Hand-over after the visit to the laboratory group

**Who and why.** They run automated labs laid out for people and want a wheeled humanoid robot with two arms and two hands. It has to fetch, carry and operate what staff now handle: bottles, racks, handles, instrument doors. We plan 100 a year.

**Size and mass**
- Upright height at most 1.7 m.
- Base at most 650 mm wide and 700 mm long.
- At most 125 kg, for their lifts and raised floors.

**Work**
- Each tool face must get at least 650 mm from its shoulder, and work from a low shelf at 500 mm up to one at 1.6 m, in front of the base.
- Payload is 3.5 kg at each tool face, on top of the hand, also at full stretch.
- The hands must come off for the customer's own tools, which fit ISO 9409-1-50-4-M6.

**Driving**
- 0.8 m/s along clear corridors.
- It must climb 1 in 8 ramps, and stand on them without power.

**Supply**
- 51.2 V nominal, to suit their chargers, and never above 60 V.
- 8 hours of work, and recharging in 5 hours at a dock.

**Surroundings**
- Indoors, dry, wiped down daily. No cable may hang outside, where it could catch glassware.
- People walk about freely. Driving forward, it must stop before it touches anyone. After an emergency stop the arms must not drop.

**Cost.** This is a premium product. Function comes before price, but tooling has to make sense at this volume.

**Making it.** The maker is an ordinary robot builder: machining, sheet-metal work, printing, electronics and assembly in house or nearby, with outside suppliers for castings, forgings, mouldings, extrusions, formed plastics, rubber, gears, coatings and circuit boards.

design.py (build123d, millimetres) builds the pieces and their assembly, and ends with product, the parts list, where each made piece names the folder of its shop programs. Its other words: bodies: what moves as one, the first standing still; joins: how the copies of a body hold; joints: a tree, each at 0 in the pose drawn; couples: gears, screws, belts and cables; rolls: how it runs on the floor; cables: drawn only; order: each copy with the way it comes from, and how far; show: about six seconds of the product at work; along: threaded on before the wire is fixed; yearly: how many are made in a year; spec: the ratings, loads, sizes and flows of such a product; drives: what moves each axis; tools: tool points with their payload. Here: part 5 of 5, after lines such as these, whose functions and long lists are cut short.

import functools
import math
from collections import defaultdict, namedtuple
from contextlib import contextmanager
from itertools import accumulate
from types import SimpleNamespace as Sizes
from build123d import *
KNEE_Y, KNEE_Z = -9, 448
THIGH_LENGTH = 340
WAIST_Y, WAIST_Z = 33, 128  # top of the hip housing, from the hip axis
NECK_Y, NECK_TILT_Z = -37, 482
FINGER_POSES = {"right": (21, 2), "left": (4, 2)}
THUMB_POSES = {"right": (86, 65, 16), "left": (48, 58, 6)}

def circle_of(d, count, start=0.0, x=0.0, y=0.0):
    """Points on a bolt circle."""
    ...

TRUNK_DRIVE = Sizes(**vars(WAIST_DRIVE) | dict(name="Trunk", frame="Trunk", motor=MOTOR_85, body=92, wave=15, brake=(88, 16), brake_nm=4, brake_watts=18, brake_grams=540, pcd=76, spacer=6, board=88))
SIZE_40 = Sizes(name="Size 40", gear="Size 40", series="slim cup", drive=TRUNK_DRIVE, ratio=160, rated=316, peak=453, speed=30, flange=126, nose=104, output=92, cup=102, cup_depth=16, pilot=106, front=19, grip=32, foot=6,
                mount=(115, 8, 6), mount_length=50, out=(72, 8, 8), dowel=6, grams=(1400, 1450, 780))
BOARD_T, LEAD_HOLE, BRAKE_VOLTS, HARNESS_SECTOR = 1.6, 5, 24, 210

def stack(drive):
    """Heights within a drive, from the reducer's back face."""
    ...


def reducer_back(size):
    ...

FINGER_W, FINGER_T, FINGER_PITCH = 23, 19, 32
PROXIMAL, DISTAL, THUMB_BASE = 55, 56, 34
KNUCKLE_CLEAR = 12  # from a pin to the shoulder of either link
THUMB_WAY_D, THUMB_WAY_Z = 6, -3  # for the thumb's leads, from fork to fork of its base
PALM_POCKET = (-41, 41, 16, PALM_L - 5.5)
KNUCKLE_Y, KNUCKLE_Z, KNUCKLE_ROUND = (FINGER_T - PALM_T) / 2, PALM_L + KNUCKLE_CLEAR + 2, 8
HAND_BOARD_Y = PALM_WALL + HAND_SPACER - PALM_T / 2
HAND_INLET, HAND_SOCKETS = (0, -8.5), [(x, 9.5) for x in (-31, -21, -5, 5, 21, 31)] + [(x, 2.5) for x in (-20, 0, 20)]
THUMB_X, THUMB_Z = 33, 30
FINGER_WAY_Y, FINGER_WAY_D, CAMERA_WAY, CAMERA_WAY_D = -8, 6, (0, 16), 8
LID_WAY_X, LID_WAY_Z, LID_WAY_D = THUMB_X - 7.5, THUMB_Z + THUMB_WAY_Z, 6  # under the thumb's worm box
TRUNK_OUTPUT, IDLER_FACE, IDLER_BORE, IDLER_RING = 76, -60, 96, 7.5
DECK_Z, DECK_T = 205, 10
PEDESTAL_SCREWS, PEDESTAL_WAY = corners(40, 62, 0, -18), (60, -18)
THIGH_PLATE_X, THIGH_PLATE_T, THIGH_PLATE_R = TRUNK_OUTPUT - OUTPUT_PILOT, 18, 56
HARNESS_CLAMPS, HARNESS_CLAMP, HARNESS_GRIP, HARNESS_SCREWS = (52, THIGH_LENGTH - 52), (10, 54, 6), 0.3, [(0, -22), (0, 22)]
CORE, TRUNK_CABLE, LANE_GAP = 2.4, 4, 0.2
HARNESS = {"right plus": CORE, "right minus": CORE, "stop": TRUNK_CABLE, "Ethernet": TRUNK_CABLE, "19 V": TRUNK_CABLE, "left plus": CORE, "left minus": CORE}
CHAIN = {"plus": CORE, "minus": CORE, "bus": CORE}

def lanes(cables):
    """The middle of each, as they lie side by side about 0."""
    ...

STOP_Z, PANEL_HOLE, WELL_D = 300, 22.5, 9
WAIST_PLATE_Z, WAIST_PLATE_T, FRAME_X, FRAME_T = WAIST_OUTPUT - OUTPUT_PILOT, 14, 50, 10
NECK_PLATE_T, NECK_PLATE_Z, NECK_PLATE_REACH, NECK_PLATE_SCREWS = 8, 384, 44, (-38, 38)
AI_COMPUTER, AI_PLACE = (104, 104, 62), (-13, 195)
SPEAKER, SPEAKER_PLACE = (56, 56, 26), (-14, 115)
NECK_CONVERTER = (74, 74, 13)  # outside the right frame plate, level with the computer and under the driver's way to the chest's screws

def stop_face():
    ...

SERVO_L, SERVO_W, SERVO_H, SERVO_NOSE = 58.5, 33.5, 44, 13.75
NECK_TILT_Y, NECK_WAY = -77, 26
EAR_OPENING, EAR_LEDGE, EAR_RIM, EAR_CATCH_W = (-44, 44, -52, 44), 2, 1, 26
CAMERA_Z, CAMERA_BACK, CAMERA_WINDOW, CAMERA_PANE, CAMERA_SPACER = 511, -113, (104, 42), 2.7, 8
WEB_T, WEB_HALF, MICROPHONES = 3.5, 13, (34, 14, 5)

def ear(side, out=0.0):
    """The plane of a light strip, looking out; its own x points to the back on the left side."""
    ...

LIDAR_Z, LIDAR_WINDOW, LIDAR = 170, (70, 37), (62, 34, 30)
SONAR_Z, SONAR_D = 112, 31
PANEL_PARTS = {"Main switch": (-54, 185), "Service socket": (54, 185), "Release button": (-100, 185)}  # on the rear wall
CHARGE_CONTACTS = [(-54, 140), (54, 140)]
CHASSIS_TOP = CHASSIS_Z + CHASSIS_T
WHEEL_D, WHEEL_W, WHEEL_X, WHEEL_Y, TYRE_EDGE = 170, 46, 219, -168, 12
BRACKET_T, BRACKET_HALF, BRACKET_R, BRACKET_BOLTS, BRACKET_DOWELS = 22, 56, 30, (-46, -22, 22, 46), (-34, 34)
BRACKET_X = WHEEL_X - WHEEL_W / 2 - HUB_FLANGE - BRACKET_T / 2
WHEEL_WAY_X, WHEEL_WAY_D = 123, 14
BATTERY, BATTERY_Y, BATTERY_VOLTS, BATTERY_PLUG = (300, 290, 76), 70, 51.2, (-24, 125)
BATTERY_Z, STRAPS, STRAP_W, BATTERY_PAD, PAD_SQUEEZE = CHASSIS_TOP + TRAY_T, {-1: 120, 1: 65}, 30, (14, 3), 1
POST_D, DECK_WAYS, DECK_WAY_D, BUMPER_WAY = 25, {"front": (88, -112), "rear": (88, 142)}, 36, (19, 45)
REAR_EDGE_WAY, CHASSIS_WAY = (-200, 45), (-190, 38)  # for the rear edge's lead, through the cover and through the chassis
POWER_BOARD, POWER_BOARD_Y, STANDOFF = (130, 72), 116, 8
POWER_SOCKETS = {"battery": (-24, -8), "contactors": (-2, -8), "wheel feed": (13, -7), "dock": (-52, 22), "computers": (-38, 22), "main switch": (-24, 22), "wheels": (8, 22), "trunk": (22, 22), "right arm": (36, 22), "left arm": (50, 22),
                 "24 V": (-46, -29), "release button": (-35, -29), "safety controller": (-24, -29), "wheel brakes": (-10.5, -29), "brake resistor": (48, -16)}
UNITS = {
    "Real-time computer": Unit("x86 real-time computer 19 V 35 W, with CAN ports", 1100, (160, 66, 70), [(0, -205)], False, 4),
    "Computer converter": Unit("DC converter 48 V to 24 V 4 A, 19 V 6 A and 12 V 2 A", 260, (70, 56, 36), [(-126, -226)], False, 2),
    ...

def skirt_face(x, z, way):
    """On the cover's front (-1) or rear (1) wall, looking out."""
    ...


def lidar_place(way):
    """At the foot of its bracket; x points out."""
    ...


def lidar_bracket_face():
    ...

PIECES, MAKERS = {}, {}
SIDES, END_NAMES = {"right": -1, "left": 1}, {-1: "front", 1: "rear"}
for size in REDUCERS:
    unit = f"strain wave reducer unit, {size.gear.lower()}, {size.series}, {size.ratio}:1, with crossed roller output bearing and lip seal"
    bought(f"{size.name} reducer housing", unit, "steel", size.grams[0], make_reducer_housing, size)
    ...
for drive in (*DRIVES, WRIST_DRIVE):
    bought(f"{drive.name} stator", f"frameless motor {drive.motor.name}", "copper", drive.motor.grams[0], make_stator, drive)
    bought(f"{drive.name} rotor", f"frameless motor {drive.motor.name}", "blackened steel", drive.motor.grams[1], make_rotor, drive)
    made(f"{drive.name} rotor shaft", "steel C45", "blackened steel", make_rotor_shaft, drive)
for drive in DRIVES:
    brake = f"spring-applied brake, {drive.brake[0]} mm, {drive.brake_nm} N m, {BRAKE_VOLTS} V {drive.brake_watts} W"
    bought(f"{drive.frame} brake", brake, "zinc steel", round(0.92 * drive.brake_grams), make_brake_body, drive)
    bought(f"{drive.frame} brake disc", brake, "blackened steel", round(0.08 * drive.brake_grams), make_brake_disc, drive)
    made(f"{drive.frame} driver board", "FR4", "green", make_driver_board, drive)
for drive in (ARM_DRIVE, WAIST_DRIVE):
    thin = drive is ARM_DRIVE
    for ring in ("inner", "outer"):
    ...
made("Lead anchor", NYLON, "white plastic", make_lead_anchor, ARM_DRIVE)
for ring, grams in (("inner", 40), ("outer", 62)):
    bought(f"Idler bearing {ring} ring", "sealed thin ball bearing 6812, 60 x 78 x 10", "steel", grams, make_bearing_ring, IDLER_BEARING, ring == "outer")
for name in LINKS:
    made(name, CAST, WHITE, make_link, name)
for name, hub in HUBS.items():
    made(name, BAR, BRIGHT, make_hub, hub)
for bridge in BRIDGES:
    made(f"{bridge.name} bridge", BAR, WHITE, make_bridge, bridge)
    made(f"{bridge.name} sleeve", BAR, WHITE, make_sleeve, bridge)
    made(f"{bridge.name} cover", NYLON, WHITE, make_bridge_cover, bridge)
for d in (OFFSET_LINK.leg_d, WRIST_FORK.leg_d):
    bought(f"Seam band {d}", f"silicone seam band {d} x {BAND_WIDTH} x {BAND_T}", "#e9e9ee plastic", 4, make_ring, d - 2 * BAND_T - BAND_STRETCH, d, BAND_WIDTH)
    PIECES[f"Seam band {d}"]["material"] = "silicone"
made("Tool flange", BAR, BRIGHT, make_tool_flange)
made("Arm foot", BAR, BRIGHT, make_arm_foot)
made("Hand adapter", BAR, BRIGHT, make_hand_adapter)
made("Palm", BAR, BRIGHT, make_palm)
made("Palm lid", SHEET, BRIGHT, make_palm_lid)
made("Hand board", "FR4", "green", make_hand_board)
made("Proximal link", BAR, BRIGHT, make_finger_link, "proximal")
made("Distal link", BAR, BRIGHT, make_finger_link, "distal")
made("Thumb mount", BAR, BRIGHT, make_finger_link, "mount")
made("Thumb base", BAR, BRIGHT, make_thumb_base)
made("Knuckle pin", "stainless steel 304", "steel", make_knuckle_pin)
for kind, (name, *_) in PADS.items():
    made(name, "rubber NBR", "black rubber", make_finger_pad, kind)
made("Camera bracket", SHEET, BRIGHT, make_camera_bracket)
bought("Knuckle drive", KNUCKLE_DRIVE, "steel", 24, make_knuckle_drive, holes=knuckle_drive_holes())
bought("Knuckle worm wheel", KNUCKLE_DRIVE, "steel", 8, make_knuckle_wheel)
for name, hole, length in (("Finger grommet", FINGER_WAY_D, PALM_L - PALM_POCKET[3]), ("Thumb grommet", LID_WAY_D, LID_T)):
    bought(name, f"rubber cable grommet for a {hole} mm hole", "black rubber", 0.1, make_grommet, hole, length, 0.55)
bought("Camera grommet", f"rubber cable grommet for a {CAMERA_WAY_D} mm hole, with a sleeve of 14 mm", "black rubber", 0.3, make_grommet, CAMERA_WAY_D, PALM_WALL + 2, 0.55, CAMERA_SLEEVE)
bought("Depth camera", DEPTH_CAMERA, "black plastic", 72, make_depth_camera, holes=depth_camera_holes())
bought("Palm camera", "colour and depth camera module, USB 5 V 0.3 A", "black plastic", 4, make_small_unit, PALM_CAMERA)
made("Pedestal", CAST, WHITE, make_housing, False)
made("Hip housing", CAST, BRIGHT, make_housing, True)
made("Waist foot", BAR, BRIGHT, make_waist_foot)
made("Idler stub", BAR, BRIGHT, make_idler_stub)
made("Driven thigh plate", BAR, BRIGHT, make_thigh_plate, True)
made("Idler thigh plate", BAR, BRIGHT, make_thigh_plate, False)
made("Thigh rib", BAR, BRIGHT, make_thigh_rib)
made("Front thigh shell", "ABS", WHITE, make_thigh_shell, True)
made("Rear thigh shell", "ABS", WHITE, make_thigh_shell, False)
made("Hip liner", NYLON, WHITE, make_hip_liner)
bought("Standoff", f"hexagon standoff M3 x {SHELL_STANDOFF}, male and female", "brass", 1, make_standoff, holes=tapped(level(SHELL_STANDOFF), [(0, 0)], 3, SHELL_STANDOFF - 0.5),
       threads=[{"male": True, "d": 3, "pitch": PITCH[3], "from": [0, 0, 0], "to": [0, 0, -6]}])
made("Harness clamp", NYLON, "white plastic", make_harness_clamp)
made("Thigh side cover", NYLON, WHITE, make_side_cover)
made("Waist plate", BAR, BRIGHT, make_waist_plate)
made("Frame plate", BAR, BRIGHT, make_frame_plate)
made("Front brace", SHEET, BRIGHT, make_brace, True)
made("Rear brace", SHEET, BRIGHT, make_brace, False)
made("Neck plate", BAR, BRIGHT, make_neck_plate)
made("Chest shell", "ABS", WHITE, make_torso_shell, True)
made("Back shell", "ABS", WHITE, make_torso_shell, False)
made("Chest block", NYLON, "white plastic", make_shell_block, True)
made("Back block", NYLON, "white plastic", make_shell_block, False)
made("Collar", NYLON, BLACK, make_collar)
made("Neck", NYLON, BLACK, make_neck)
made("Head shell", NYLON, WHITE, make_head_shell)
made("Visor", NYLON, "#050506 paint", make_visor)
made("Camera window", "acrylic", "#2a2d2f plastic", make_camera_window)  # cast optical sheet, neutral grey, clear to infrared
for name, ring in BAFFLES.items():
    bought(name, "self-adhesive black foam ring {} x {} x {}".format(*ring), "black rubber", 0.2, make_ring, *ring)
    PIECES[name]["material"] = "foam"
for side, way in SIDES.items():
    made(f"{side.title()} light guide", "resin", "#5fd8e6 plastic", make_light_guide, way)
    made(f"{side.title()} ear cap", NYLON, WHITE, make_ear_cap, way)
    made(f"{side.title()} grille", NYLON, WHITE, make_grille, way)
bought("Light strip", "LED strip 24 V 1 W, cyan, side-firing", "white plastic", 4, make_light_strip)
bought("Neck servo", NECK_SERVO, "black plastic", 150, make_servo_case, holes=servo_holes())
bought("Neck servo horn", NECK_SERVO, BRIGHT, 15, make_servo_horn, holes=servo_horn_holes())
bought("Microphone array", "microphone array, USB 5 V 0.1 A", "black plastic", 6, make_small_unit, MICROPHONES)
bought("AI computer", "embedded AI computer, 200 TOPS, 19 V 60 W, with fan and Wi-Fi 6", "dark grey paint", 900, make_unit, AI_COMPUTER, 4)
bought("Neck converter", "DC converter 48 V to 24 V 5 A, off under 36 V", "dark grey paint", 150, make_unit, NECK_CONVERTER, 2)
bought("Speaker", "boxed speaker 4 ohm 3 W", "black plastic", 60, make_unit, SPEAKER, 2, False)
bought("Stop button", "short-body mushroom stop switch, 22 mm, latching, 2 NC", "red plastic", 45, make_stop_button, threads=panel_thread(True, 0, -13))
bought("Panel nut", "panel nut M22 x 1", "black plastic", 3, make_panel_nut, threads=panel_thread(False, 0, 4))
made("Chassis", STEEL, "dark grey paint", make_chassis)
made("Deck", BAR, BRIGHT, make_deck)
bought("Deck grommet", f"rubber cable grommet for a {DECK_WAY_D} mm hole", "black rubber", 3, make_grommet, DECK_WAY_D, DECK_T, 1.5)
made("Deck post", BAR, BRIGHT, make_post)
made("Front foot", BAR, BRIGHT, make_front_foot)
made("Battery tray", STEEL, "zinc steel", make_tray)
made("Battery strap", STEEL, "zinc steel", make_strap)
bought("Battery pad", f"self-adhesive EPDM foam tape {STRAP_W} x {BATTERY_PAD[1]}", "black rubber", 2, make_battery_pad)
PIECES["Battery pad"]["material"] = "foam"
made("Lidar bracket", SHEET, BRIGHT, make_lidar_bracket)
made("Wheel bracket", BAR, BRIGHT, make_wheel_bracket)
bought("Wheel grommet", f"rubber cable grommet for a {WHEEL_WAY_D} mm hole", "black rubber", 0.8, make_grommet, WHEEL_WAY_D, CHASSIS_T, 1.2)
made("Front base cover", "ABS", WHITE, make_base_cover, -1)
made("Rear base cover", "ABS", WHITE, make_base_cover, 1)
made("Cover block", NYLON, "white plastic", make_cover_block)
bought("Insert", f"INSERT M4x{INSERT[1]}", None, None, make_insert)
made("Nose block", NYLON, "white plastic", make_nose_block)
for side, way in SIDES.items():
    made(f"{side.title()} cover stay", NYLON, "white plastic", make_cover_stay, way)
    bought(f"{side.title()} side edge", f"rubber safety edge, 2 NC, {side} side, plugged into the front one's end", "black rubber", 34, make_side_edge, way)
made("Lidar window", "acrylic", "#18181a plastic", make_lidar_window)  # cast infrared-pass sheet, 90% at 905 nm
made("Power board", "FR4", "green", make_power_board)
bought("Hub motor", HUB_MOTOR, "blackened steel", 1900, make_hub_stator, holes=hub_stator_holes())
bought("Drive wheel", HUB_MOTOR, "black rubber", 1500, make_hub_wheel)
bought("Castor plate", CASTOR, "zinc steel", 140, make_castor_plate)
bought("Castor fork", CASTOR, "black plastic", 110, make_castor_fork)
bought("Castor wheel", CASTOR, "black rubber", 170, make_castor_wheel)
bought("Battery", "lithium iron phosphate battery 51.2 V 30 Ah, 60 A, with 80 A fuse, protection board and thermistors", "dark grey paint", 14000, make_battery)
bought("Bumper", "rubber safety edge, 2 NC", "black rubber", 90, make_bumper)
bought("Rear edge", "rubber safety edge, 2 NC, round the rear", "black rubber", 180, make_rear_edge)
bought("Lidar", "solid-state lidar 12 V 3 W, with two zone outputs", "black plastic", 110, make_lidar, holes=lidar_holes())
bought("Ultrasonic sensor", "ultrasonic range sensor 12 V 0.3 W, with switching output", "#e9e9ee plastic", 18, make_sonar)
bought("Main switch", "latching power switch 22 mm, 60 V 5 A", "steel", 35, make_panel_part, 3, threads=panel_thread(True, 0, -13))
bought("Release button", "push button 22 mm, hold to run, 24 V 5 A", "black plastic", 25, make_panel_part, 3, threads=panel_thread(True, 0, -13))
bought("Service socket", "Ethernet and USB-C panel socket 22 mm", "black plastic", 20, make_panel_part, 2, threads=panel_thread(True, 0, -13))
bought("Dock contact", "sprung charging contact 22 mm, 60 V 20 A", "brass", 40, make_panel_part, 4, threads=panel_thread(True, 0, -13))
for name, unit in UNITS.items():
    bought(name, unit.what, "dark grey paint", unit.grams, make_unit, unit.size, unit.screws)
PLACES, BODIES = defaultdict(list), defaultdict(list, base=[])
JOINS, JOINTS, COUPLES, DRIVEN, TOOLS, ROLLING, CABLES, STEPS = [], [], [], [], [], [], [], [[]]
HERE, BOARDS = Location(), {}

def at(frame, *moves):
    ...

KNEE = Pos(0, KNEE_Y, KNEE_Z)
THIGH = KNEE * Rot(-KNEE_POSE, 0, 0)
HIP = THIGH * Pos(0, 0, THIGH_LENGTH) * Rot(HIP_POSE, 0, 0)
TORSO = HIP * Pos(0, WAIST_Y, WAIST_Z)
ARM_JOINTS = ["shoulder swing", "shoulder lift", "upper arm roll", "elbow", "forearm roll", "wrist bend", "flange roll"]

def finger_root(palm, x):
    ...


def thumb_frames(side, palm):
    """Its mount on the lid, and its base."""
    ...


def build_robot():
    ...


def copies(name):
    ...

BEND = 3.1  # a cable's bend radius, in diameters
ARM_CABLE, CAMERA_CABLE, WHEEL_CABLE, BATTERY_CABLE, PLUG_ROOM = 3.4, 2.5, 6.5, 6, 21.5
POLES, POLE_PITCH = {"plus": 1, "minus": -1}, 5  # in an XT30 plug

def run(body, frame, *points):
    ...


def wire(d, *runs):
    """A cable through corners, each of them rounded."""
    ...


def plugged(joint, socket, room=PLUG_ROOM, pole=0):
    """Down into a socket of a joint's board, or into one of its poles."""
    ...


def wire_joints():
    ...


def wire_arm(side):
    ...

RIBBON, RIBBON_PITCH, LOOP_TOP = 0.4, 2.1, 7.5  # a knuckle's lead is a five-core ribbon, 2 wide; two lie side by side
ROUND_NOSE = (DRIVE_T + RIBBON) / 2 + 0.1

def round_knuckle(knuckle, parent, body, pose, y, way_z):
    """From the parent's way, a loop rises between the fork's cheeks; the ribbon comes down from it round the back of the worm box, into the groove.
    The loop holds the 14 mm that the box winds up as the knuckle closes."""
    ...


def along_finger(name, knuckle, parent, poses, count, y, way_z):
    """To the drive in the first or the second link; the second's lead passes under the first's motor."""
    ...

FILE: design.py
def wire_hand(side, palm, board):
    hand, way, (mount, base), thumb = f"{side} hand", SIDES[side], thumb_frames(side, palm), f"{side} thumb turn"
    sockets, aside = [run(hand, board, (x, y, 0), (x, y, 9)) for x, y in HAND_SOCKETS], {1: -RIBBON_PITCH / 2, 2: RIBBON_PITCH / 2}
    for k, x in enumerate((1, 0, -1)):
        name = f"{side} {'middle' if x == 0 else 'index' if x == way else 'ring'}"
        for count, y in aside.items():
            past_board = run(hand, palm, *((x * FINGER_PITCH + y, height, PALM_POCKET[3] - 1.5) for height in (HAND_BOARD_Y + BOARD_T + 9, FINGER_WAY_Y)))
            wire(RIBBON, sockets[2 * k + count - 1], past_board, along_finger(name, finger_root(palm, x * FINGER_PITCH), hand, FINGER_POSES[side], count, y, FINGER_WAY_Y - KNUCKLE_Y))
    turn, way_x = THUMB_POSES[side][0], THUMB_X - LID_WAY_X
    for count, socket in enumerate(sockets[6:]):
        y = aside.get(count, 0) + way * THUMB_WAY_Z
        hole = run(hand, mount, *((way_x + (-0.5 if count else 0.5), y, z) for z in (-FINGER_T, -ROUND_NOSE)))
        if count:
            root = round_knuckle(at(mount, Rot(0, turn, 0)), thumb, hand, turn, y, -1.5)[::-1]
            wire(RIBBON, socket, hole, root, along_finger(f"{side} thumb", at(base, Pos(THUMB_BASE, 0, 0)), thumb, THUMB_POSES[side][1:], count, aside[count], THUMB_WAY_Z))
        else:
            wire(RIBBON, socket, hole, run(hand, mount, (KNUCKLE_CLEAR + 2, 0, -ROUND_NOSE)))


AI_TOP, AI_BOTTOM = (AI_PLACE[1] + way * AI_COMPUTER[1] / 2 for way in (1, -1))
UNDER_DECK, BOARD_GAP_X, OVER_HIP = 200.5, -49.4, 70
TRUNK_BOARD_X = TRUNK_OUTPUT + reducer_back(SIZE_40) + stack(TRUNK_DRIVE).board - BOARD_T
GATES = {"knee": ("base", KNEE * Rot(180, 0, 0)), "hip": ("hip", HIP)}  # the harness leaves each joint's board along +z


def up_pedestal(y):
    """From under the deck to below the knee's board."""
    return run("base", HERE, (y, KNEE_Y + PEDESTAL_WAY[1], UNDER_DECK)) + run("base", KNEE, (y, PEDESTAL_WAY[1], -190), (BOARD_GAP_X, y, -100))


def along_thigh(name):
    """Under the side cover, from clamp to clamp."""
    cables = HARNESS | CHAIN
    x, y = -THIGH_PLATE_X - THIGH_PLATE_T - cables[name] / 2, lanes(cables)[name]
    return x, y, run("thigh", THIGH, *((x, y, z + way * HARNESS_CLAMP[0]) for z, way in zip(HARNESS_CLAMPS, (-1, 1))))


def up_trunk(name):
    """In at the knee between the plugs of its board, out through the stub, along the thigh, in at the hip and through the waist."""
    y, (x, lane, clamped), (u, v) = lanes(HARNESS)[name], along_thigh(name), circle_of(10, len(HARNESS), 270)[list(HARNESS).index(name)]
    knee, hip = (run(*GATES[joint], (BOARD_GAP_X, way * y, 42), (-62, way * y, 8)) for joint, way in (("knee", -1), ("hip", 1)))
    return (up_pedestal(y) + knee + run("thigh", THIGH, (x, lane, 4)) + clamped + run("thigh", THIGH, (x, lane, THIGH_LENGTH - 4)) + hip[::-1]
            + run("hip", HIP, (BOARD_GAP_X, y, OVER_HIP - 2), (u, WAIST_Y + v, OVER_HIP)) + run("torso", TORSO, (u, v, 92)))


def chain_plug(joint, end, name, room=24):
    return plugged(joint, f"bus {end}", room) if name == "bus" else plugged(joint, f"supply {end}", room, POLES[name])


def chain_gate(joint, end, name):
    """Beside the harness, from the board's rim over the plugs and down into its own."""
    way, k = 1 if end == "in" else -1, list(CHAIN).index(name)
    y, over = way * (13.5 + 2.6 * k), 25 + 2 * k
    return run(*GATES[joint], (BOARD_GAP_X, y, 58), (-51, y, 42), (-57, way * (13.4 + k), 23), (TRUNK_BOARD_X - over, way * (10 + k), 18)) + chain_plug(joint, end, name, over)


def wire_torso():
    def inside(*points):
        return run("torso", TORSO, *points)

    for side, way in SIDES.items():
        for pole in (-1, 1):
            y, z = -40 + 5 * way + pole, SPEAKER_PLACE[1] + pole
            wire(1.5, inside((20, y, AI_BOTTOM), (20, y, z), (way * 45, SPEAKER_PLACE[0], z), (way * (FRAME_X + FRAME_T), SPEAKER_PLACE[0], z)))
        wire(2, inside((20 + 8 * way, -51, AI_TOP), (20 + 8 * way, -51, 270), (30 * way, -60, 305)), plugged(f"{side} shoulder swing", "bus in"))
    wire(2, inside((10, -5, AI_TOP), (10, -5, NECK_PLATE_Z - SERVO_H)))
    converter = (-FRAME_X - FRAME_T - NECK_CONVERTER[2] / 2, AI_PLACE[1] + NECK_CONVERTER[1] / 2)
    for y, end in ((-22, plugged("right shoulder swing", "supply in")), (-8, inside((0, -8, NECK_PLATE_Z - SERVO_H)))):
        wire(2.5, inside((converter[0], y, converter[1]), (converter[0], y, 269), (-19 * (y < -10), y, 269)), end)

    def up_neck(x, y):
        return inside((x, NECK_Y - NECK_WAY + y, 385), (x, NECK_Y - NECK_WAY + y, 415))

    servo_back = NECK_TILT_Y + SERVO_L - SERVO_NOSE
    wire(3, inside((0, NECK_Y - SERVO_NOSE, 355), (0, NECK_Y - NECK_WAY + 2, 355)), up_neck(0, 2), run("neck", TORSO, (0, -50, 445), (0, -50, NECK_TILT_Z - SERVO_W / 2)))
    for x, end in ((2.2, [(20, -50, 528), (36, -58, 520), (36, -95, CAMERA_Z), (36, CAMERA_BACK - CAMERA_SPACER, CAMERA_Z)]), (-2.2, [(-2, -80, 514), (-2, CAMERA_BACK + 4 + MICROPHONES[2], CAMERA_Z)])):
        wire(2.5, inside((x, -51, AI_TOP), (x, -51, 270), (x, -65, 310)), up_neck(x, -2), run("neck", TORSO, (x, -20, 445), (x, -20, 500)), run("head", TORSO, (2 * x, -28, 526), *end))
    for way in SIDES.values():
        for pole in (-1, 1):
            strip = run("head", at(TORSO, ear(way)), (way * 20, pole, -14), (way * 30, pole, -6), (way * (EAR_OPENING[1] - 7), pole, 0))
            wire(1.2, run("neck", TORSO, (8 * way, servo_back, NECK_TILT_Z + pole), (8 * way, servo_back + 12, NECK_TILT_Z + pole)), run("head", TORSO, (36 * way, -25, 505 + pole)), strip)

def wire_base():
    def base(*points):
        return run("base", HERE, *points)

    def from_board(socket, d, pin=0.0, pole=0):
        x, y = POWER_SOCKETS[socket]
        return base(*((x + pin, POWER_BOARD_Y + y - pole * POLE_PITCH / 2, DECK_Z + DECK_T + STANDOFF + BOARD_T + z) for z in (0, (8 if d > 3 else 16) + BEND * d)))

    def down(start, end, side, k, low=UNDER_DECK, pole=0):
        """Through a hole in the deck, at one of eight places in it."""
        x, y = circle_of(20 + pole * (CORE + LANE_GAP), 8, 0, side * DECK_WAYS[end][0], DECK_WAYS[end][1])[k]
        return start + base((x, y, start[-1][1].Z), (x, y, low))

    def feed(socket, k, pole):
        """One core of a rail, from the power board to under the deck."""
        return down(from_board(socket, CORE, pole=pole), "rear", 1, k, pole=pole)

    def from_computer(x, *points):
        return base((x, -205, CHASSIS_TOP + UNITS["Real-time computer"].size[2]), (x, -205, UNDER_DECK), *points)

    def from_safety(x, way):
        """Out of the safety controller's front (-1) or rear (1)."""
        return base(*((x, UNITS["Safety controller"].spots[0][1] + way * y, 235) for y in (40, 58)))

    def inward(x, z, way, depth):
        return run("base", skirt_face(x, z, way), (0, 0, -depth - 16), (0, 0, -depth))

    def to_sensors(way, side):
        """To the lidar and to the ultrasonic sensor of the front (-1) or the rear (1), from the right (-1) or the left (1)."""
        lidar, y = at(lidar_place(way), lidar_bracket_face()), -281 if way < 0 else 251
        sonar = base((40 * side, y, 135), (10 * side, y, 135)) + run("base", skirt_face(0, SONAR_Z, way), (-way * side, 13, -31), (-way * side, 8, -22))
        return run("base", lidar, *((-way * side * (LIDAR[0] / 2 + out), 0, -17) for out in (16, 0))), sonar

    socket = (BATTERY_PLUG[0], BATTERY_Y + BATTERY_PLUG[1])
    for pin in (-3.6, 3.6):
        start = from_board("battery", BATTERY_CABLE, pin)
        wire(BATTERY_CABLE, start, base(*((socket[0] + pin, socket[1], z) for z in (start[-1][1].Z, BATTERY_Z + BATTERY[2] + 6))))
    wire(BATTERY_CABLE, from_board("contactors", BATTERY_CABLE, 3.6), base((100, 75, 250), (100, 31, 250)))
    wire(BATTERY_CABLE, base((108, -15, 250), (108, -29, 250)))
    wire(CORE, base((100, -29, 241), (100, -21, 241), (74, -21, 241), (74, 84, 241)), from_board("wheel feed", CORE)[::-1])
    wire(BATTERY_CABLE, from_board("contactors", BATTERY_CABLE, -3.6), base((67, 80, 250), (67, -52, 250), (88, -52, 250)))
    wire(3, from_safety(-90, 1), base((-90, 68, 235), (112, 68, 235), (112, 31, 235)))
    wire(3, from_safety(-96, 1), base((-96, 73, 231), (74, 73, 231), (74, -40, 231), (88, -40, 231)))
    wire(2, from_board("safety controller", 2), base((-104, 80, 239)), from_safety(-104, 1)[::-1])
    wire(3, from_safety(-136, 1), base((*CHASSIS_WAY, 235), (*CHASSIS_WAY, 70)), run("base", skirt_face(*REAR_EDGE_WAY, 1), (0, 0, -25), (0, 0, 0)))
    wire(3, down(from_safety(-84, -1), "front", -1, 0, 168), base((-35, -120, 168), (-35, -120, 152)))
    wire(2, down(from_safety(-90, -1), "front", -1, 7, 180), base((-60, -150, 180), (-60, -172, 180)))
    wire(3, down(from_safety(-96, -1), "front", -1, 5, 190), base((-86, -200, 190), (-86, -262, 170), (-40, -270, 135), (BUMPER_WAY[0], -290, 135), (BUMPER_WAY[0], -290, BUMPER_WAY[1])), run("base", skirt_face(*BUMPER_WAY, -1), (0, 0, 0)))
    for d, start, x in ((CORE, feed("wheels", 2, -1), -1.3), (CORE, feed("wheels", 2, 1), 1.3), (3, down(from_board("wheel brakes", 3), "rear", 1, 0), 8)):
        wire(d, start, base((74 + x, -90, UNDER_DECK), (74 + x, -118 - x, 140), (40, -118 - x, 140)))
    for name, d, k, x in (("computers", 4, 3, 0), ("24 V", 3, 2, 8)):
        wire(d, down(from_board(name, d), "rear", -1, k), base((-94 + x, -100, UNDER_DECK), (-140 + x, -180, 145), (-140 + x, -198, 145)))
    wire(3, from_board("brake resistor", 3), base((90, 100, 250), (105, 100, 226), (UNITS["Brake resistor"].spots[0][0] - 18, 100, 226)))
    wire(3, from_board("main switch", 3), base((-40, 185, 240), (-50, 224, 215)), inward(*PANEL_PARTS["Main switch"], 1, 26))
    wire(2.5, from_board("release button", 2.5), base((-70, 175, 238), (-90, 222, 212)), inward(*PANEL_PARTS["Release button"], 1, 26))
    for k, place in enumerate(CHARGE_CONTACTS):
        wire(2.5, from_board("dock", 2.5, pole=2 * k - 1), base((-56 + 3 * k, 178, 244), (math.copysign(46, place[0]), 226, 210)), inward(*place, 1, 26))
    for lane, (side, way) in zip((3, 4), SIDES.items()):
        for name, pole in POLES.items():
            y = 4 * way - 15 + 1.3 * pole
            wire(CORE, feed(f"{side} arm", lane, pole), base((10 + 5 * way + 1.3 * pole, 60, UNDER_DECK)), up_trunk(f"{side} {name}"),
                 run("torso", TORSO, (-28, y, 128), (-28, y, 270), (19 * way, y - 10, 295)), plugged(f"{side} shoulder swing", "supply in", pole=pole))
        axle = [(way * x, WHEEL_Y, WHEEL_D / 2 + 0.7) for x in (BRACKET_X + BRACKET_T / 2 - 12, WHEEL_WAY_X)]
        wire(WHEEL_CABLE, base(*axle, (way * WHEEL_WAY_X, WHEEL_Y, 142), (way * 80, -142, 142), (way * 40, -142, 142)))
    wire(TRUNK_CABLE, down(from_safety(-102, -1), "front", -1, 3), base((-20, -70, UNDER_DECK)), up_trunk("stop"), run("torso", TORSO, (-22, 10, 128), (-22, 10, STOP_Z - 26)), run("torso", at(TORSO, stop_face()), (0, 0, -56), (0, 0, -40)))
    wire(TRUNK_CABLE, base((-111, -226, CHASSIS_TOP + 36), (-111, -226, 185), (-50, -160, UNDER_DECK), (-12, -100, UNDER_DECK)), up_trunk("19 V"), run("torso", TORSO, (10, -10, 122), (10, -10, AI_BOTTOM)))
    wire(TRUNK_CABLE, from_computer(0), up_trunk("Ethernet"), run("torso", TORSO, (25, -10, 122), (25, -10, AI_BOTTOM)))
    wire(3, base((-101, -225, 140), (-86, -225, 140), (-70, -225, 140)))

    for k, (name, d) in enumerate(CHAIN.items()):
        x, y, clamped = along_thigh(name)
        start = from_computer(-20) if name == "bus" else feed("trunk", 1, POLES[name]) + base((22 + 2.6 * k, 60, UNDER_DECK))
        wire(d, start, up_pedestal(-13.5 - 2.6 * k), chain_gate("knee", "in", name))
        ends = [chain_plug(joint, end, name, TRUNK_BOARD_X - x) for joint, end in (("knee", "out"), ("hip", "in"))]
        wire(d, ends[0][::-1], clamped, ends[1])
        wire(d, chain_gate("hip", "out", name)[::-1], run("hip", HIP, (-30, 10 - 2.6 * k, OVER_HIP - 4)), chain_plug("waist", "in", name, 28))

    for k in (0, 1):  # each sensor's data go to the computer, its zone outputs to the safety controller
        wire(2, base((48 - 8 * k, -238, 170), (48 - 8 * k, -252, 170)), to_sensors(-1, 1)[k])
        wire(2, from_computer(46 - 10 * k, (46 - 10 * k, 226, UNDER_DECK)), to_sensors(1, 1)[k])
        wire(2, down(from_safety(-108 - 6 * k, -1), "front", -1, 4 + 2 * k, 196), base((-80 + 3 * k, -200, 196), (-80 + 3 * k, -250, 180)), to_sensors(-1, -1)[k])
        wire(2, from_safety(-124 - 6 * k, 1), base((-124 - 6 * k, 180, 235), (-70 - 6 * k, 226, 205), (-70 - 6 * k, 236, 168)), to_sensors(1, -1)[k])
    wire(3, from_computer(41, (41, 222, UNDER_DECK)), inward(*PANEL_PARTS["Service socket"], 1, 26))
    wire(2, base((30, -172, 168), (30, -140, 168), (30, -140, 152)))
    wire(2, from_computer(-50, (-52, -150, UNDER_DECK), (-96, 134, UNDER_DECK), (-96, 134, 224), (-96, 115, 224)))


def wire_robot():
    wire_joints()
    wire_base()
    wire_torso()
    for side in SIDES:
        wire_arm(side)


build_robot()
wire_robot()


# ================================================================ at work
def arms(right, left):
    return {f"{side} {joint}": angle for side, angles in (("right", right), ("left", left)) for joint, angle in zip(ARM_JOINTS, angles)}


def grip(fingers, thumb):
    """Each knuckle's angle from straight: two for a finger, three for the thumb."""
    move = {}
    for side in SIDES:
        move |= {f"{side} {name} {kind}": angle - pose for name in ("index", "middle", "ring") for kind, angle, pose in zip(("proximal", "distal"), fingers, FINGER_POSES[side])}
        move |= {f"{side} thumb {kind}": angle - pose for kind, angle, pose in zip(("turn", "proximal", "distal"), thumb, THUMB_POSES[side])}
    return move


HANDS_OPEN, HANDS_SHUT = grip((0, 0), (85, 20, 0)), grip((40, 30), (85, 45, 25))
REACH_DOWN = {"knee": 40, "hip": 60, "neck pan": 0, "neck tilt": 25, **arms((25, -40, -25, 20, 60, 40, -25), (-65, -10, 30, -15, -15, 25, -25)), **HANDS_OPEN}
HOLD_OUT = {"knee": 0, "hip": 0, "waist": 50, "neck pan": 20, "neck tilt": 5, **arms((40, -45, -20, -5, 65, 45, -30), (-90, -15, 30, 0, 0, 20, -30))}

if __name__ == "__main__":
    assembly = Compound(children=[
        *copies("Size 17 reducer housing"),  # Size 17 reducer housing
        *copies("Size 17 reducer output"),  # Size 17 reducer output
        *copies("Size 17 wave generator"),  # Size 17 wave generator
        *copies("Size 17 shield"),  # Size 17 shield
        *copies("Size 17 motor housing"),  # Size 17 motor housing
        *copies("Size 17 cable tube"),  # Size 17 cable tube
        *copies("Size 17 long reducer housing"),  # Size 17 long reducer housing
        *copies("Size 17 long reducer output"),  # Size 17 long reducer output
        *copies("Size 17 long wave generator"),  # Size 17 long wave generator
        *copies("Size 17 long motor housing"),  # Size 17 long motor housing
        *copies("Size 17 long cable tube"),  # Size 17 long cable tube
        *copies("Size 20 reducer housing"),  # Size 20 reducer housing
        *copies("Size 20 reducer output"),  # Size 20 reducer output
        *copies("Size 20 wave generator"),  # Size 20 wave generator
        *copies("Size 20 shield"),  # Size 20 shield
        *copies("Size 20 motor housing"),  # Size 20 motor housing
        *copies("Size 20 cable tube"),  # Size 20 cable tube
        *copies("Size 25 reducer housing"),  # Size 25 reducer housing
        *copies("Size 25 reducer output"),  # Size 25 reducer output
        *copies("Size 25 wave generator"),  # Size 25 wave generator
        *copies("Size 25 shield"),  # Size 25 shield
        *copies("Size 25 motor housing"),  # Size 25 motor housing
        *copies("Size 25 cable tube"),  # Size 25 cable tube
        *copies("Size 40 reducer housing"),  # Size 40 reducer housing
        *copies("Size 40 reducer output"),  # Size 40 reducer output
        *copies("Size 40 wave generator"),  # Size 40 wave generator
        *copies("Size 40 shield"),  # Size 40 shield
        *copies("Size 40 motor housing"),  # Size 40 motor housing
        *copies("Size 40 cable tube"),  # Size 40 cable tube
        *copies("Arm stator"),  # Arm stator
        *copies("Arm rotor"),  # Arm rotor
        *copies("Arm rotor shaft"),  # Arm rotor shaft
        *copies("Waist stator"),  # Waist stator
        *copies("Waist rotor"),  # Waist rotor
        *copies("Waist rotor shaft"),  # Waist rotor shaft
        *copies("Trunk stator"),  # Trunk stator
        *copies("Trunk rotor"),  # Trunk rotor
        *copies("Trunk rotor shaft"),  # Trunk rotor shaft
        *copies("Wrist stator"),  # Wrist stator
        *copies("Wrist rotor"),  # Wrist rotor
        *copies("Wrist rotor shaft"),  # Wrist rotor shaft
        *copies("Arm brake"),  # Arm brake
        *copies("Arm brake disc"),  # Arm brake disc
        *copies("Arm driver board"),  # Arm driver board
        *copies("Waist brake"),  # Waist brake
        *copies("Waist brake disc"),  # Waist brake disc
        *copies("Waist driver board"),  # Waist driver board
        *copies("Trunk brake"),  # Trunk brake
        *copies("Trunk brake disc"),  # Trunk brake disc
        *copies("Trunk driver board"),  # Trunk driver board
        *copies("Bearing 6704 inner ring"),  # Bearing 6704 inner ring
        *copies("Bearing 6704 outer ring"),  # Bearing 6704 outer ring
        *copies("Bearing spring 27"),  # Bearing spring 27
        *copies("Shaft seal 20"),  # Shaft seal 20
        *copies("Shaft seal 14"),  # Shaft seal 14
        *copies("Encoder ring 20"),  # Encoder ring 20
        *copies("Encoder ring 14"),  # Encoder ring 14
        *copies("Bearing 6805 inner ring"),  # Bearing 6805 inner ring
        *copies("Bearing 6805 outer ring"),  # Bearing 6805 outer ring
        *copies("Bearing spring 37"),  # Bearing spring 37
        *copies("Shaft seal 25"),  # Shaft seal 25
        *copies("Shaft seal 18"),  # Shaft seal 18
        *copies("Encoder ring 25"),  # Encoder ring 25
        *copies("Encoder ring 18"),  # Encoder ring 18
        *copies("Lead anchor"),  # Lead anchor
        *copies("Idler bearing inner ring"),  # Idler bearing inner ring
        *copies("Idler bearing outer ring"),  # Idler bearing outer ring
        *copies("Shoulder elbow"),  # Shoulder elbow
        *copies("Upper arm elbow"),  # Upper arm elbow
        *copies("Offset link"),  # Offset link
        *copies("Forearm elbow"),  # Forearm elbow
        *copies("Wrist fork"),  # Wrist fork
        *copies("Wrist elbow"),  # Wrist elbow
        *copies("Shoulder hub"),  # Shoulder hub
        *copies("Roll hub"),  # Roll hub
        *copies("Upper arm bridge"),  # Upper arm bridge
        *copies("Upper arm sleeve"),  # Upper arm sleeve
        *copies("Upper arm cover"),  # Upper arm cover
        *copies("Forearm bridge"),  # Forearm bridge
        *copies("Forearm sleeve"),  # Forearm sleeve
        *copies("Forearm cover"),  # Forearm cover
        *copies("Wrist bridge"),  # Wrist bridge
        *copies("Wrist sleeve"),  # Wrist sleeve
        *copies("Wrist cover"),  # Wrist cover
        *copies("Seam band 84"),  # Seam band 84
        *copies("Seam band 78"),  # Seam band 78
        *copies("Tool flange"),  # Tool flange
        *copies("Arm foot"),  # Arm foot
        *copies("Hand adapter"),  # Hand adapter
        *copies("Palm"),  # Palm
        *copies("Palm lid"),  # Palm lid
        *copies("Hand board"),  # Hand board
        *copies("Proximal link"),  # Proximal link
        *copies("Distal link"),  # Distal link
        *copies("Thumb mount"),  # Thumb mount
        *copies("Thumb base"),  # Thumb base
        *copies("Knuckle pin"),  # Knuckle pin
        *copies("Finger pad"),  # Finger pad
        *copies("Fingertip pad"),  # Fingertip pad
        *copies("Camera bracket"),  # Camera bracket
        *copies("Knuckle drive"),  # Knuckle drive
        *copies("Knuckle worm wheel"),  # Knuckle worm wheel
        *copies("Finger grommet"),  # Finger grommet
        *copies("Thumb grommet"),  # Thumb grommet
        *copies("Camera grommet"),  # Camera grommet
        *copies("Depth camera"),  # Depth camera
        *copies("Palm camera"),  # Palm camera
        *copies("Pedestal"),  # Pedestal
        *copies("Hip housing"),  # Hip housing
        *copies("Waist foot"),  # Waist foot
        *copies("Idler stub"),  # Idler stub
        *copies("Driven thigh plate"),  # Driven thigh plate
        *copies("Idler thigh plate"),  # Idler thigh plate
        *copies("Thigh rib"),  # Thigh rib
        *copies("Front thigh shell"),  # Front thigh shell
        *copies("Rear thigh shell"),  # Rear thigh shell
        *copies("Hip liner"),  # Hip liner
        *copies("Standoff"),  # Standoff
        *copies("Harness clamp"),  # Harness clamp
        *copies("Thigh side cover"),  # Thigh side cover
        *copies("Waist plate"),  # Waist plate
        *copies("Frame plate"),  # Frame plate
        *copies("Front brace"),  # Front brace
        *copies("Rear brace"),  # Rear brace
        *copies("Neck plate"),  # Neck plate
        *copies("Chest shell"),  # Chest shell
        *copies("Back shell"),  # Back shell
        *copies("Chest block"),  # Chest block
        *copies("Back block"),  # Back block
        *copies("Collar"),  # Collar
        *copies("Neck"),  # Neck
        *copies("Head shell"),  # Head shell
        *copies("Visor"),  # Visor
        *copies("Camera window"),  # Camera window
        *copies("Camera baffle"),  # Camera baffle
        *copies("Lidar baffle"),  # Lidar baffle
        *copies("Right light guide"),  # Right light guide
        *copies("Right ear cap"),  # Right ear cap
        *copies("Right grille"),  # Right grille
        *copies("Left light guide"),  # Left light guide
        *copies("Left ear cap"),  # Left ear cap
        *copies("Left grille"),  # Left grille
        *copies("Light strip"),  # Light strip
        *copies("Neck servo"),  # Neck servo
        *copies("Neck servo horn"),  # Neck servo horn
        *copies("Microphone array"),  # Microphone array
        *copies("AI computer"),  # AI computer
        *copies("Neck converter"),  # Neck converter
        *copies("Speaker"),  # Speaker
        *copies("Stop button"),  # Stop button
        *copies("Panel nut"),  # Panel nut
        *copies("Chassis"),  # Chassis
        *copies("Deck"),  # Deck
        *copies("Deck grommet"),  # Deck grommet
        *copies("Deck post"),  # Deck post
        *copies("Front foot"),  # Front foot
        *copies("Battery tray"),  # Battery tray
        *copies("Battery strap"),  # Battery strap
        *copies("Battery pad"),  # Battery pad
        *copies("Lidar bracket"),  # Lidar bracket
        *copies("Wheel bracket"),  # Wheel bracket
        *copies("Wheel grommet"),  # Wheel grommet
        *copies("Front base cover"),  # Front base cover
        *copies("Rear base cover"),  # Rear base cover
        *copies("Cover block"),  # Cover block
        *copies("Insert"),  # Insert
        *copies("Nose block"),  # Nose block
        *copies("Right cover stay"),  # Right cover stay
        *copies("Right side edge"),  # Right side edge
        *copies("Left cover stay"),  # Left cover stay
        *copies("Left side edge"),  # Left side edge
        *copies("Lidar window"),  # Lidar window
        *copies("Power board"),  # Power board
        *copies("Hub motor"),  # Hub motor
        *copies("Drive wheel"),  # Drive wheel
        *copies("Castor plate"),  # Castor plate
        *copies("Castor fork"),  # Castor fork
        *copies("Castor wheel"),  # Castor wheel
        *copies("Battery"),  # Battery
        *copies("Bumper"),  # Bumper
        *copies("Rear edge"),  # Rear edge
        *copies("Lidar"),  # Lidar
        *copies("Ultrasonic sensor"),  # Ultrasonic sensor
        *copies("Main switch"),  # Main switch
        *copies("Release button"),  # Release button
        *copies("Service socket"),  # Service socket
        *copies("Dock contact"),  # Dock contact
        *copies("Real-time computer"),  # Real-time computer
        *copies("Computer converter"),  # Computer converter
        *copies("Wheel driver"),  # Wheel driver
        *copies("Contactor"),  # Contactor
        *copies("Safety controller"),  # Safety controller
        *copies("Attitude sensor"),  # Attitude sensor
        *copies("Brake resistor"),  # Brake resistor
        *copies("Cap screw M8x25"),  # Cap screw M8x25
        *copies("Cap screw M6x10"),  # Cap screw M6x10
        *copies("Dowel 6x16"),  # Dowel 6x16
        *copies("Diamond pin 6x16"),  # Diamond pin 6x16
        *copies("Cap screw M5x30"),  # Cap screw M5x30
        *copies("Cap screw M8x20"),  # Cap screw M8x20
        *copies("Countersunk screw M3x10"),  # Countersunk screw M3x10
        *copies("Cap screw M4x16"),  # Cap screw M4x16
        *copies("Cap screw M4x10"),  # Cap screw M4x10
        *copies("Cap screw M3x6"),  # Cap screw M3x6
        *copies("Spacer M3x8"),  # Spacer M3x8
        *copies("Cap screw M3x16"),  # Cap screw M3x16
        *copies("Dowel 8x20"),  # Dowel 8x20
        *copies("Diamond pin 8x20"),  # Diamond pin 8x20
        *copies("Countersunk screw M10x30"),  # Countersunk screw M10x30
        *copies("Dowel 6x30"),  # Dowel 6x30
        *copies("Set screw M2x5"),  # Set screw M2x5
        *copies("Spacer M3x6"),  # Spacer M3x6
        *copies("Cap screw M3x30"),  # Cap screw M3x30
        *copies("Cap screw M6x50"),  # Cap screw M6x50
        *copies("Countersunk screw M4x12"),  # Countersunk screw M4x12
        *copies("Cap screw M6x25"),  # Cap screw M6x25
        *copies("Dowel 4x12"),  # Dowel 4x12
        *copies("Diamond pin 4x12"),  # Diamond pin 4x12
        *copies("Cap screw M4x30"),  # Cap screw M4x30
        *copies("Dowel 4x10"),  # Dowel 4x10
        *copies("Dowel 4x22"),  # Dowel 4x22
        *copies("Cap screw M4x35"),  # Cap screw M4x35
        *copies("Countersunk screw M3x12"),  # Countersunk screw M3x12
        *copies("Countersunk screw M3x6"),  # Countersunk screw M3x6
        *copies("Cap screw M5x20"),  # Cap screw M5x20
        *copies("Cap screw M5x16"),  # Cap screw M5x16
        *copies("Cap screw M6x20"),  # Cap screw M6x20
        *copies("Countersunk screw M2.5x12"),  # Countersunk screw M2.5x12
        *copies("Tapping screw 2.9x16"),  # Tapping screw 2.9x16
        *copies("Cap screw M5x12"),  # Cap screw M5x12
        *copies("Cap screw M2.5x16"),  # Cap screw M2.5x16
        *copies("Cap screw M2.5x8"),  # Cap screw M2.5x8
        *copies("Cap screw M2.5x6"),  # Cap screw M2.5x6
        *copies("Dowel 3x8"),  # Dowel 3x8
        *copies("Dowel 3x16"),  # Dowel 3x16
        *copies("Spacer M2.5x6"),  # Spacer M2.5x6
        *copies("Cap screw M2.5x30"),  # Cap screw M2.5x30
        *copies("Cap screw M4x12"),  # Cap screw M4x12
        *copies("Dowel 4x16"),  # Dowel 4x16
        *copies("Dowel 3x12"),  # Dowel 3x12
        *copies("Cap screw M3x20"),  # Cap screw M3x20
        *copies("Dowel 6x12"),  # Dowel 6x12
        *copies("Cap screw M6x12"),  # Cap screw M6x12
        *copies("Spacer M2.5x5"),  # Spacer M2.5x5
        *copies("Cap screw M2.5x10"),  # Cap screw M2.5x10
        *copies("Countersunk screw M2x10"),  # Countersunk screw M2x10
        *copies("Set screw M2x6"),  # Set screw M2x6
        *copies("Countersunk screw M4x10"),  # Countersunk screw M4x10
        *copies("Cap screw M3x8"),  # Cap screw M3x8
        *copies("Tapping screw 2.9x13"),  # Tapping screw 2.9x13
        *copies("Cap screw M4x8"),  # Cap screw M4x8
        *copies("Cap screw M4x25"),  # Cap screw M4x25
        *copies("Button screw M4x10"),  # Button screw M4x10
    ])

product = {
    "name": "Wheeled dual-arm humanoid robot",
    "yearly": 100,
    "pieces": PIECES,
    "bodies": dict(BODIES),
    "joins": JOINS,
    "joints": JOINTS,
    "couples": COUPLES,
    "drives": DRIVEN,
    "tools": TOOLS,
    "rolls": {"along": [0, -1, 0], "wheels": ROLLING},
    # Rails; battery and contactors (10 mm2), the wheels', trunk's and arms' feeds, dock, speakers and light strips have a lead for each pole, every other cable holds both poles:
    #   battery, 51.2 V 60 A behind its own fuse -> power board; dock contacts -> cores of 1.5 mm2, 15 A fuse and ideal diode -> battery
    #   wheels, 51.2 V behind the first contactor: 15 A fuse -> wheel driver
    #   joints, 51.2 V behind both contactors in series, each rail with its fuse: trunk chain 15 A, each arm 10 A; brake chopper -> resistor
    #   trunk chain and arm feeds: single PTFE cores of 1.5 mm2, the trunk's CAN pair beside them; from the shoulder on loose PTFE cores of 0.75 mm2 and a CAN pair
    #     through seven driver boards; the controller holds an arm to 8 A
    #   hand board, at the chain's end: 2 A fuse, its own 24 V converter; neck converter, on the right arm's rail: 24 V 5 A
    #   control, 51.2 V 5 A behind the main switch -> computer converter: 19 V 6 A for both computers, 12 V 2 A for the sensors,
    #     24 V 4 A for the safety controller, the wheel driver's logic and the release button
    #   parking brakes, 24 V: through one diode from the safety controller's timed output, through another from the release button -> wheel driver's brake outputs
    # Motors and their feedback:
    #   knee and hip (7 A), waist (4.2 A), shoulders and elbows (6.7 A), wrists (3.5 A): each has its own driver board, which limits it to 10 A, a three-core motor lead
    #   joint brakes: lifted by their board at 24 V once its motor holds the load, then held at a quarter of that power, 33 W for all 17; closed again on an arm that stands still at full stretch for 2 s; standing ready the robot draws about 170 W of its 1536 Wh
    # hub motors, their encoders and parking brakes: wheel driver, 2 x 15 A, by one cable through each axle, 3 x 1.5 mm2 and six screened cores,
    #     its stop, speed limit and safe torque off inputs from the safety controller
    #   knuckle motors (0.2 A) and their potentiometers: nine bridges of the hand board, by a five-core ribbon each
    #   neck servos and light strips: neck converter, bus from the AI computer, chained pan -> tilt -> strips
    # Sensors: lidars; the three cameras (USB),
    #   microphones and speakers to the AI computer, whose fan is its own; Ethernet joins the two computers through the trunk
    # Speed: the lidars' and ultrasonic sensors' zone outputs go straight to the safety controller, which sets the wheel driver's limit, so the base stops before it touches
    #   1 m/s only forward, on less than 3 degrees, in the travel pose and with 800 mm free; it slows at 2 m/s2, and stands in 350 mm with its 0.1 s of delay
    #   else 0.2 m/s with ramps of 0.5 m/s2; anything within 150 mm stops it, in 60 mm
    #   nearer than that (docking, at a table) it creeps at 0.04 m/s, and the bumper stops it in 2.8 mm, within the edge's stroke; creeping or turning on the spot, a wheel is held to 5 N m
    #   it turns at 5 degrees a second at most, so that no safety edge sweeps sideways faster than it creeps
    # Standing: the controller bars poses whose centre of mass lies less than 60 mm behind the drive axle, or less than 80 mm inside the sides or the castors swung forward,
    #   so the hip bows as the knee folds; in the travel pose it lies a third of its height behind the axle and a quarter ahead of the castors
    # Stop, category 1: stop button, bumper with its side edges, and rear edge each reach the safety controller by two channels with test pulses; it watches both contactors by their mirror contacts
    #   stop button: the joints brake under power for 0.4 s, then the second contactor opens and the joint brakes close; the wheels ramp down under power, in 0.5 s at most;
    #     after 0.6 s, whatever their speed, the first contactor opens, torque is off and the parking brakes lose their supply: 2 x 9 N m hold the robot on 10 degrees
    #   bumper and edges: the wheels stop and park in the same time, but the contactors stay shut, and the base may go back the way it came at creep speed
    #   release button: while held it lifts the wheels' parking brakes and nothing else; a joint is moved by hand only after a reset, with its motor carrying the weight
    # A roll joint's leads lie loose in its cable tube and twist over their whole length, from the lead anchor on, with 80 mm of slack in the next casting; they are plugged before the joint
    #   goes onto its seat. The cameras' leads are micro-coax with a coupling in each casting. Each board keeps the count of its joint's turns.
    # The cables' plugs, their ties and slack, and the 120 ohm plug at the waist's bus are not drawn
    "cables": CABLES,
    "order": STEPS[0],
    "show": [{"move": {"roll": 400, "neck pan": -35}, "seconds": 1.2}, {"move": REACH_DOWN, "seconds": 1.8}, {"move": HANDS_SHUT, "seconds": 0.6}, {"move": HOLD_OUT, "seconds": 1.8}, {"move": HANDS_OPEN, "seconds": 0.6}],
    "spec": {"grams": 100000, "size": [None, None, 1530], "volts": BATTERY_VOLTS, "run_hours": 8},
}
